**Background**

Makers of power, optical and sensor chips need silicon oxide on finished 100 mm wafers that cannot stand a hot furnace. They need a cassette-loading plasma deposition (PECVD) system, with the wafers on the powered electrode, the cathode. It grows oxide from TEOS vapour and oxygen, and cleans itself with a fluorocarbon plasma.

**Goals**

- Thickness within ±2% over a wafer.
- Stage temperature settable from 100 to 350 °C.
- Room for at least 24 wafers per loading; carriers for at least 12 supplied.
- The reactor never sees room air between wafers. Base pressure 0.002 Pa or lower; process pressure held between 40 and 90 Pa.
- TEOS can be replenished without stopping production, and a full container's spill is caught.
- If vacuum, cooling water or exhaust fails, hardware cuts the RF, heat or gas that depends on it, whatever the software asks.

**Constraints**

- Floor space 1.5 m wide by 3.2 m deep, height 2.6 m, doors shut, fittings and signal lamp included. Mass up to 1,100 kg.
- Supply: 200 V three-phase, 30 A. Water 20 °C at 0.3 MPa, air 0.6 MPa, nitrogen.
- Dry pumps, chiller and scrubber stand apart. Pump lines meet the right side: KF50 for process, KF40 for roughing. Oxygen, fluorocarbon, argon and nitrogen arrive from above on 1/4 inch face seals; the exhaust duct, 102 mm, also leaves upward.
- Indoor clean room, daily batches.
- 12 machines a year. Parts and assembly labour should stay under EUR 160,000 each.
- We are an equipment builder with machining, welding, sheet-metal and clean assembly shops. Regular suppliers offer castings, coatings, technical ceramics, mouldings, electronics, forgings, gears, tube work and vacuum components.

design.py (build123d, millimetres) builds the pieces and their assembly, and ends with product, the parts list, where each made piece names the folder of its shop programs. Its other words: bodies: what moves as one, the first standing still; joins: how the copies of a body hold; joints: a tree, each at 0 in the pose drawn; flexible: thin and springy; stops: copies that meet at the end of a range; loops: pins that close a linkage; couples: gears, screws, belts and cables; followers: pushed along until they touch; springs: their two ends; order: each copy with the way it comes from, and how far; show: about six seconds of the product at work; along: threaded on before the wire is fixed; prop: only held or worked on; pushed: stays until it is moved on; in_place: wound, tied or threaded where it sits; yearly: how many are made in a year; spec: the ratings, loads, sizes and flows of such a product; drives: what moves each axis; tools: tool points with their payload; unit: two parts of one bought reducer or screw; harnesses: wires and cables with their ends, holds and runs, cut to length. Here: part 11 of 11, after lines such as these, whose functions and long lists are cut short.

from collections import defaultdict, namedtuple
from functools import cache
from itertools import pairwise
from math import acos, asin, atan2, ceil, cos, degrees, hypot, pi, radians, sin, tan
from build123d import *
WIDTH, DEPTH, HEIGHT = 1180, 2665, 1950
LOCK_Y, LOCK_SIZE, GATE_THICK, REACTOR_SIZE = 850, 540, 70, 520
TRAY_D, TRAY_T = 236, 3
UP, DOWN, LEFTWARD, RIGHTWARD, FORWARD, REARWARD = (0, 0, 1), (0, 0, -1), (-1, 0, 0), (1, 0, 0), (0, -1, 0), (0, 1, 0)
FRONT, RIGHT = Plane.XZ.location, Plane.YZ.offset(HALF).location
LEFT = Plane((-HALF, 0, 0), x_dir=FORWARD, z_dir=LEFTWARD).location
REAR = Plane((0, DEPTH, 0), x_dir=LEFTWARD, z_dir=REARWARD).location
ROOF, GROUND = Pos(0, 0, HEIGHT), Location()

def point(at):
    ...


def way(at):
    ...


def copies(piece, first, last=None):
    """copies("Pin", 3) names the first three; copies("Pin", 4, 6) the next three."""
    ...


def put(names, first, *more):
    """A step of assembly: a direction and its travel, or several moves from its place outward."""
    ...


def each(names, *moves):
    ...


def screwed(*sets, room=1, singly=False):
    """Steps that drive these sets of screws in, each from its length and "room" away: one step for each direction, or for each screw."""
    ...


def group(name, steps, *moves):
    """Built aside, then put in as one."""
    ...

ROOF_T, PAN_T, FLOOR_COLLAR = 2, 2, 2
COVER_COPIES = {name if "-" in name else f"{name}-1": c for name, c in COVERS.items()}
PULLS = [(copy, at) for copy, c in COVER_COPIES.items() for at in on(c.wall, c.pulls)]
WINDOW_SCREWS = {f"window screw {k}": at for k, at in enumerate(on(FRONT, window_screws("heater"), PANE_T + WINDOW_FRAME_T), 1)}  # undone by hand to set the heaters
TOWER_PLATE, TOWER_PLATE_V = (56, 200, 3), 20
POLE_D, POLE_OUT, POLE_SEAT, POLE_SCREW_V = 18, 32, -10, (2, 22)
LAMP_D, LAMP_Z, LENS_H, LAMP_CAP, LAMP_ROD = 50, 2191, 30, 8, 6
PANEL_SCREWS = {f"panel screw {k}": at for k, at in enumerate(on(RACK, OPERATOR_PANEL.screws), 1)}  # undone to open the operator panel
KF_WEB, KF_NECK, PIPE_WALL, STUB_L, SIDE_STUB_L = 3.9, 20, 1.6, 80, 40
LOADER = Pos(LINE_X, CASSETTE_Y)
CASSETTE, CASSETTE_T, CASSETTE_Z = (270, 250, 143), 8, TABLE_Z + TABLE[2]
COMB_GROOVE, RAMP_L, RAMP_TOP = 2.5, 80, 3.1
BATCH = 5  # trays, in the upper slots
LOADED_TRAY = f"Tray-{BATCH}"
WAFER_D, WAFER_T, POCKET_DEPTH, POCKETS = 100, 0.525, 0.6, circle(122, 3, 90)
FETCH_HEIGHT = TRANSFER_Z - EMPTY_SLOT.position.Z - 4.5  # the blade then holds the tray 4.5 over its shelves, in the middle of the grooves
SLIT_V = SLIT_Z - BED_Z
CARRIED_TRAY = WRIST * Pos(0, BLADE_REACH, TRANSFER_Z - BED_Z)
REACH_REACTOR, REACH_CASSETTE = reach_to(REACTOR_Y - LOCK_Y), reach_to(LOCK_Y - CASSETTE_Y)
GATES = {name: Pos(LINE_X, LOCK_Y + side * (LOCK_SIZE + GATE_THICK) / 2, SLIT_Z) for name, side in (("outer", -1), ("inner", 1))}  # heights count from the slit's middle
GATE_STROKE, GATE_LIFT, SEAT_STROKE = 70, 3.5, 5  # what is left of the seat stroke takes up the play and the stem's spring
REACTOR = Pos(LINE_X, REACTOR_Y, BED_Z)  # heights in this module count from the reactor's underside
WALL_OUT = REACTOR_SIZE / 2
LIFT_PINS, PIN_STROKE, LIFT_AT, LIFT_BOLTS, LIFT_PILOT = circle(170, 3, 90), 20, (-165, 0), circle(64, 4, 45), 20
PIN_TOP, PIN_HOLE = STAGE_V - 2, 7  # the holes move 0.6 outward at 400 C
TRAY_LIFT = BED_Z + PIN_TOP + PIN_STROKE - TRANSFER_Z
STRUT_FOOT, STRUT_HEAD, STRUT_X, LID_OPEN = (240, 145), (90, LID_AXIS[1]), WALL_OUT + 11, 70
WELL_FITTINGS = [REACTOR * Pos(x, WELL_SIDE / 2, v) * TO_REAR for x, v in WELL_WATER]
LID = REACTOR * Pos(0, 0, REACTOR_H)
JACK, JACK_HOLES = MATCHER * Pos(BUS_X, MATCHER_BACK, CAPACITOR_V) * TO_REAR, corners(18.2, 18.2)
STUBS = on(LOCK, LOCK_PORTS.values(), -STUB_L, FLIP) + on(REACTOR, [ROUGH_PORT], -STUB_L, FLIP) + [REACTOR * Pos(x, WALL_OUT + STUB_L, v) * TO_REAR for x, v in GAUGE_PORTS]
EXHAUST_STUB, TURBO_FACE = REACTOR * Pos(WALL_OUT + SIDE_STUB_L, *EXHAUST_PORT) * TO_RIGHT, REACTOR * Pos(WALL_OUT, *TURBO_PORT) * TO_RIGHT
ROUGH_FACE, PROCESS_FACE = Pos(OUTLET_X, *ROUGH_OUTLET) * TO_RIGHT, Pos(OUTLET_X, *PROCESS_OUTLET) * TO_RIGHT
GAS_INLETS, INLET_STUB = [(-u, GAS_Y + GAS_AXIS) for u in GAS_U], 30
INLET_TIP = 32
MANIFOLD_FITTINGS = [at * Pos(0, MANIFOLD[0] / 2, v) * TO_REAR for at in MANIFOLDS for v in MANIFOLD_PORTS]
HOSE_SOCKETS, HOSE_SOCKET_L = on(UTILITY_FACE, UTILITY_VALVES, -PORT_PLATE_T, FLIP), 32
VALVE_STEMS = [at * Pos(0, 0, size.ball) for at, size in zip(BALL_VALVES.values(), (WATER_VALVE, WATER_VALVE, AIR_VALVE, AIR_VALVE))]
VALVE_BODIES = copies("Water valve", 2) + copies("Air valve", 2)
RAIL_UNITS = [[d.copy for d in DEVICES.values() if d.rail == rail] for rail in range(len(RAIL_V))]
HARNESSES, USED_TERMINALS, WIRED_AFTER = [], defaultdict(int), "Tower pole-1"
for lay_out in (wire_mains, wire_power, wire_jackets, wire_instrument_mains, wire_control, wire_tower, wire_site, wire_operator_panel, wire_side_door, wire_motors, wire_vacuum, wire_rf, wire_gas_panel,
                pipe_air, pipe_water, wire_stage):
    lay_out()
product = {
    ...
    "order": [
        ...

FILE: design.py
        *[step for k in (1, 2) for step in group(f"vessel {k}", [
            *each([f"Vessel bottom-{k}", f"Vessel shell-{k}", f"Vessel head-{k}"], UP), put([*copies("Vessel valve", 2 * k - 1, 2 * k), f"Level sensor-{k}"], UP, 300),
            put(f"Filler cap-{k}", UP)], (0, 0, 250), (0, 600, 0))],
        put("Gas seal-2", REARWARD),
        *group("gas panel", [
            put("Gas header-1", UP), put("Header plug-1", LEFTWARD), put("Delivery tube-1", FORWARD),
            put(copies("Gas valve", 4), UP), put(copies("Gas valve", 5, 6), DOWN), put(copies("Gas flow controller", 4), UP), put(copies("Vapour flow controller", 2), DOWN),
            put(copies("Controller carrier", 6), FORWARD), *screwed("flow controllers"), {"put": ["Header jacket-1"], "in_place": "opened"}, put(copies("Header spacer", 2), FORWARD),
            *each(["Gas plate-1", "Line heater-1", "Inlet block-1"], FORWARD, 300), put(["Gas hub-1", "Jacket controller-1"], REARWARD), *screwed("gas units", "gas header")], REARWARD, 400),
        *screwed("gas plate", "inlet block", room=40),
        *[step for k in (1, 2, 3, 4) for step in group(f"supply line {k}", each([f"Gas valve-{6 + k}", f"Supply tube-{k}", f"Gas inlet-{k}"], UP), UP, 900)],
        *[step for k in (1, 2) for step in (put(f"Seal gland-{k}", UP), put(f"Gas valve-{10 + k}", DOWN), put(f"Vapour tube-{k}", RIGHTWARD),
                                            {"put": [f"Vapour jacket-{k}"], "in_place": "opened"})],
        put("Water plate-1", RIGHTWARD), *screwed("water plate"), *[put(pair, RIGHTWARD) for pair in zip(VALVE_BODIES, copies("Valve handle", 4))],
        put(copies("Cable gland", 2), RIGHTWARD), put(copies("Gland nut", 2), LEFTWARD, 20),
        put(copies("Water manifold", 2), LEFTWARD), put(copies("Hose socket", 2), LEFTWARD, 20), put([*copies("Hose fitting", 6), "Flow switch-1", "Port plug-2"], FORWARD, 20),
        # Electrics
        put("RF generator-1", (0, 0, 10), (0, -600, 0)), *screwed("generator", singly=True), put("RF plug-2", REARWARD, 30),
        put("Instrument stand-1", FORWARD, 300), *screwed("stand", room=100),
        put(["Turbo controller-1", "Pressure controller-1"], FORWARD, 300), *screwed("instruments"),
        put(["Solenoid bank-1", "Air regulator-1", "Exhaust switch-1"], FORWARD), *screwed("pneumatics", room=30),
        *group("partition", [
            put("Partition-1", UP), put(copies("Board standoff", 4), LEFTWARD), put([*copies("Riser duct", 2), "Grommet-5"], RIGHTWARD),
            put(copies("DIN rail", 4) + copies("Wiring duct", 5) + ["Interlock board-1"], RIGHTWARD, 120), *screwed("rails", "board"),
            *each(RAIL_UNITS, RIGHTWARD)], RIGHTWARD, 250),
        put(["Main breaker-1", "Breaker shaft-1"], RIGHTWARD), *screwed("partition", room=130), *screwed("breaker", room=30),
        *group("cassette", [
            put("Cassette plate-1", UP), put(copies("Cassette comb", 2) + copies("Cassette stop", 2), UP), put(copies("Tray", BATCH - 1), (0, 0, RAMP_TOP + 1), (0, 260, 0)),
            put("Cassette plate-2", UP), *screwed("cassette")], (0, 0, 40), (0, -600, 0)),
        # Control panels
        *group("heater panel", [
            put("Heater panel-1", UP), put([*copies("Circuit protector", 4, 6), "Earth stud-6"], REARWARD), put("Blanking plate-7", FORWARD), *screwed("heater fittings")], FORWARD),
        *screwed("heater panel"),
        *group("upper panel", [
            put("Upper panel-1", UP), put([*copies("Circuit protector", 3), "Earth stud-5"], REARWARD), put(copies("Blanking plate", 6), FORWARD), *screwed("upper fittings")], FORWARD),
        put(["Rack strip-1", "Blank panel-1"], FORWARD), put(copies("Panel tab", 2) + copies("Keeper plate", 2), FORWARD), *screwed("rack"),
        put(copies("Temperature controller", 11) + copies("Green button", 4) + copies("Red button", 5) + copies("White button", 3) + copies("Hole plug", 3), FORWARD),
        *group("operator panel", [
            put("Key plate-1", UP), put("Key pocket-1", REARWARD), put("Operator panel-1", REARWARD), put(["Panel lacing bar-1", "Earth stud-4"], REARWARD), *screwed("key plate"),
            put("Key switch-1", FORWARD), put(["Stop switch-1", "Stop button-1"], FORWARD), put(["Stop nut-3", "Stop nut-1"], REARWARD),
            put(["Touch panel-1", "Touch screen-1"], FORWARD), put(["On button-1", "Off button-1", "Sounder-1", "Hour meter-1", "Key flap-1", "Flap packer-1"], FORWARD),
            *[put([f"{hinge}-{k}", f"{hinge} leaf-{k}"], FORWARD) for hinge in ("Flap hinge", "Panel hinge") for k in (1, 2)],
            *screwed("flap hinges", "flap leaves", "panel leaves")], FORWARD),
        *screwed("panel hinges", *PANEL_SCREWS),
        *group("front roof", [put("Front roof-1", UP), put("Cabinet fan-1", DOWN), *screwed("fan")], UP), put("Middle roof-1", UP),
        *group("rear roof", each(["Rear roof-1", "Duct collar-1"], UP), UP), put(copies("Inlet nut", 4), UP), *screwed("roof"),
        # Doors and covers
        put("Side door catch-1", RIGHTWARD), *[put([f"Side hinge-{k}", f"Side hinge leaf-{k}"], RIGHTWARD) for k in range(1, 6)], *screwed("side hinges", "side catch"),
        *group("side door", [
            put("Side door-1", UP), put([*copies("Door rib", 2), "Earth stud-3"], LEFTWARD), put(["Side handle-1", "Switch plate-1", "Rating plate-1", "Stop guard-1"], RIGHTWARD),
            *screwed("door ribs", "side handle", "switch plate", "rating plate"), put(["Main switch base-1", "Main switch knob-1"], RIGHTWARD), *screwed("main switch"),
            put("Door release-1", RIGHTWARD), put(["Stop switch-2", "Stop button-2"], RIGHTWARD), put("Stop nut-2", LEFTWARD)], RIGHTWARD),
        *screwed("side leaves"),  # driven with the door open
        *group("upper skin", [
            put("Upper skin-1", UP), put(copies("Clinch nut", 4), REARWARD), put(["Heater pane-1", "Tower plate-1", "Tower grommet-1"], FORWARD),
            put(["Heater window frame-1", "Tower bracket-1"], FORWARD), *screwed(*WINDOW_SCREWS, "tower bracket")], FORWARD),
        put(["Tower pole-1", "Green lens-1", "Amber lens-1", "Red lens-1"], UP), *screwed("tower pole"),  # now the machine is wired
        *group("lower skin", [
            put("Lower skin-1", UP), put(copies("Clinch nut", 5, 12), REARWARD), put(["Pump pane-1", "Generator pane-1"], FORWARD),
            put(["Pump window frame-1", "Generator window frame-1"], FORWARD), *screwed("lower windows")], FORWARD),
        *[put(copy, way(c.wall)) for copy, c in COVER_COPIES.items() if c.wall is not FRONT], *screwed("covers", "spare"),
        *[put([f"Recessed pull-{k}" for k, (cover, at) in enumerate(PULLS, 1) if way(at) == way(wall)], way(wall)) for wall in (FRONT, RIGHT, LEFT, REAR)],
        put("Port blank-1", RIGHTWARD), *screwed("port blank"), put("Door backing-2", (0, 5, 0), (-100, 0, 0), (0, -100, 0)),
        *group("loading door", [
            put("Door pane-1", UP), put(["Hinge strip-1", "Handle strip-1"], FORWARD), put(["Door backing-1", "Door backing-3"], REARWARD), *screwed("door strips"),
            put("Door handle-1", FORWARD), *[put([f"Door hinge-{k}", f"Door hinge leaf-{k}"], FORWARD) for k in (1, 2)], *screwed("door handle", "door leaves")], FORWARD),
        *screwed("door hinges"),
    ],
    "tools": [{"on": "Blade-1", "at": point(CARRIED_TRAY), "payload_kg": 0.5}, {"on": "Elevator table-1", "at": point(LOADER * Pos(0, 0, CASSETTE_Z)), "payload_kg": 8},
              {"on": "Lift pin-1", "at": point(REACTOR * Pos(*LIFT_PINS[0], PIN_TOP)), "payload_kg": 0.5}],
    "show": [
        {"move": {"loading door": 100}, "seconds": 0.6},
        {"move": {"loading door": 0}, "seconds": 0.5},
        {"move": {"elevator": FETCH_HEIGHT, "swing": 180, "outer seat": GATE_LIFT}, "seconds": 0.7},
        {"move": {"outer gate": GATE_STROKE}, "seconds": 0.2},
        {"move": {"reach": REACH_CASSETTE, "swing": 180}, "seconds": 0.6},
        {"move": {"reach": 0, "swing": 180}, "seconds": 0.5},
        {"move": {"outer gate": 0, "swing": 0, "elevator": 0}, "seconds": 0.6},
        {"move": {"outer seat": 0}, "seconds": 0.1},
        {"move": {"inner seat": GATE_LIFT}, "seconds": 0.1},
        {"move": {"inner gate": GATE_STROKE}, "seconds": 0.2},
        {"move": {"reach": REACH_REACTOR, "swing": 0}, "seconds": 0.5},
        {"move": {"pins": PIN_STROKE - TRAY_LIFT}, "seconds": 0.2},
        {"move": {"pins": 0, "throttle": 90, "load": 1800, "tune": 1800}, "seconds": 0.3},
        {"move": {"reach": 0, "swing": 0}, "seconds": 0.4},
        {"move": {"inner gate": 0}, "seconds": 0.2},
        {"move": {"inner seat": 0, "main switch": 90}, "seconds": 0.2},
        {"move": {"side door": 90, "lid": LID_OPEN}, "seconds": 1},
    ],
    # Supplies, and what each feeds
    #   200 V three-phase, 30 A: gland, 4 x 6 mm2, main breaker Q0, filter Z1, contactors K1 and K2 in series, then
    #     Q1: RF generator, 10 A, 3 x 1.5 mm2; from it 13.56 MHz, 1 kW, by 10 mm coax to the matcher
    #     Q2: turbo controller, 2 A, 3 x 1.5 mm2; from it 7 x 0.5 mm2, screened, to the pump
    #     Q3, heater contactor K3: stage heater, 7.5 A, through the heater filter; lid heater, 3 A; the site's exhaust line, 1.5 A
    #     Q4, K3: two mantles, 1 A each; line heater, 0.2 A. Each heater has a protector F, a relay V and 3 x 1 mm2 from terminal strip X1
    #       from the line heater's protector also the jackets' controller, 2 A, with a loop each for both vapour jackets and the header's: 3 x 0.5 mm2
    #   24 V, 20 A: Q5 ahead of the contactors, supply G1, fused ways of terminal strip X2
    #     PLC A1 with its modules, touch panel, buttons, temperature controllers, gas hub: 0.75 mm2; both fans and the filter unit: 0.34 mm2
    #     elevator (with brake), swing and reach motors: safety relay KS1, drivers D1 to D3; load and tune motors: D4, D5; each a screened cable with its encoder
    #     throttle motor and manometer: pressure controller, 9 and 4 x 0.25 mm2, screened
    #     solenoid bank: module IO2, 28 x 0.14 mm2; its gas valves only with the interlock board's permit, the cylinders' valves and their dump valve only with that of KS1
    #     flow controllers, level probes and the bus of the jackets' controller: gas hub, a drop of 4 x 0.25 mm2 each
    #     tower, white buttons, gauges and vent valve: module IO3; reed switches, sounder, hour meter, key and the site's pumps: module IO1
    #     water flow, exhaust, air, vacuum, gate (up and seated) and lid switches: interlock board, which permits gas, heat and RF
    #     both stops and the side door: first zone of KS1, which drops contactors and permits; the loading door: second zone, which cuts the transfer motors and the cylinders' air
    #     On button: reset of KS1; Off button and PLC: its enable inputs; its status goes to module IO3
    #     five limiters and the exhaust line's thermostat: in series with the coil of K3
    #   Earth: gland to the frame's stud; from there a wire to each door and panel that carries a unit. Covers and roofs are earthed by their screws, on bare metal
    #   Thermocouples: type K pairs to the temperature controllers, one to control and one to limit each heater
    #   Air, 6 bar: valve, regulator, solenoid bank, hoses of 6 and 4 mm. Nitrogen: valve, vent valve. Water, 3 bar: three branches between the manifolds
    "harnesses": [h.words() for h in HARNESSES],
    "spec": {
        "size": [None, DEPTH + 8 + TOWER_PLATE[2] + POLE_OUT + LAMP_D / 2, LAMP_Z + 3 * LENS_H + LAMP_CAP],
        "grams": 950_000,
        "volts": 200, "watts": 7000, "wafer": WAFER_D, "mbar": 1e-5, "range_c": [80, 400], "meets": ["TEOS", "O2 plasma", "CF4 plasma"],
        "vacuum": ["Reactor body-1", "Reactor lid-1", "Lock body-1", "Lock lid-1", "Gate housing-2", "Stem well-1", "Throttle body-1", "Process pipe-1", "Roughing manifold-1"],
        "wetted": ["Gas header-1", "Delivery tube-1", "Inlet block-1", *copies("Supply tube", 4), *copies("Vapour tube", 2), *copies("Vessel shell", 2), "Showerhead-1", "Liner-1", "Stage plate-1"],
        "flows": [
            {"of": "oxygen", "bar": 2, "in": point(ROOF * Pos(*GAS_INLETS[0], 20)), "out": point(LID * Pos(0, 0, 3)), "bore": 4},
            {"of": "exhaust gas", "bar": 0, "in": point(EXHAUST_STUB * Pos(0, 0, -SIDE_STUB_L)), "out": point(PROCESS_FACE * Pos(0, 0, -10)), "open": {"throttle": 90}, "bore": 18},
            {"of": "water", "bar": 3, "in": point(VALVE_STEMS[0] * Pos(0, 0, 50)), "out": point(MANIFOLD_FITTINGS[0] * Pos(0, 0, 10)), "open": {"water supply": 0}, "bore": 4},
            {"of": "water", "bar": 3, "in": point(WELL_FITTINGS[0] * Pos(0, 0, 10)), "out": point(WELL_FITTINGS[1] * Pos(0, 0, 10)), "bore": 4},
            {"of": "air", "bar": 6, "in": point(VALVE_STEMS[2] * Pos(0, 0, 50)), "out": point(HOSE_SOCKETS[0] * Pos(0, 0, 25)), "open": {"air": 0}, "bore": 4},
        ],
        "mates": [
            ["KF50 flange-2", "KF50 flange", point(PROCESS_FACE), RIGHTWARD],
            ["KF40 flange-1", "KF40 flange", point(ROUGH_FACE), RIGHTWARD],
            ["KF50 stub-1", "KF50 flange", point(EXHAUST_STUB), RIGHTWARD],
            ["KF25 stub-2", "KF25 flange", point(STUBS[1]), DOWN],
            ["KF25 stub-5", "KF25 flange", point(STUBS[4]), REARWARD],
            ["Reactor body-1", "ISO-F100 flange", point(TURBO_FACE), RIGHTWARD],
            ["Gate housing-1", "slit 300", point(GATES["outer"] * Pos(0, -GATE_THICK / 2)), FORWARD],
            ["Reactor body-1", "slit 300", point(REACTOR * Pos(0, -WALL_OUT, SLIT_V)), FORWARD],
            [LOADED_TRAY, "wafer pocket 100", point(CARRIED_TRAY * Pos(*POCKETS[0], TRAY_T - POCKET_DEPTH)), UP],
            ["Gas inlet-1", "face seal 1/4 male", point(ROOF * Pos(*GAS_INLETS[0], INLET_TIP - ROOF_T)), UP],
            ["RF jack-1", "N jack", point(JACK * Pos(0, 0, 18)), REARWARD],
        ],
    },
}
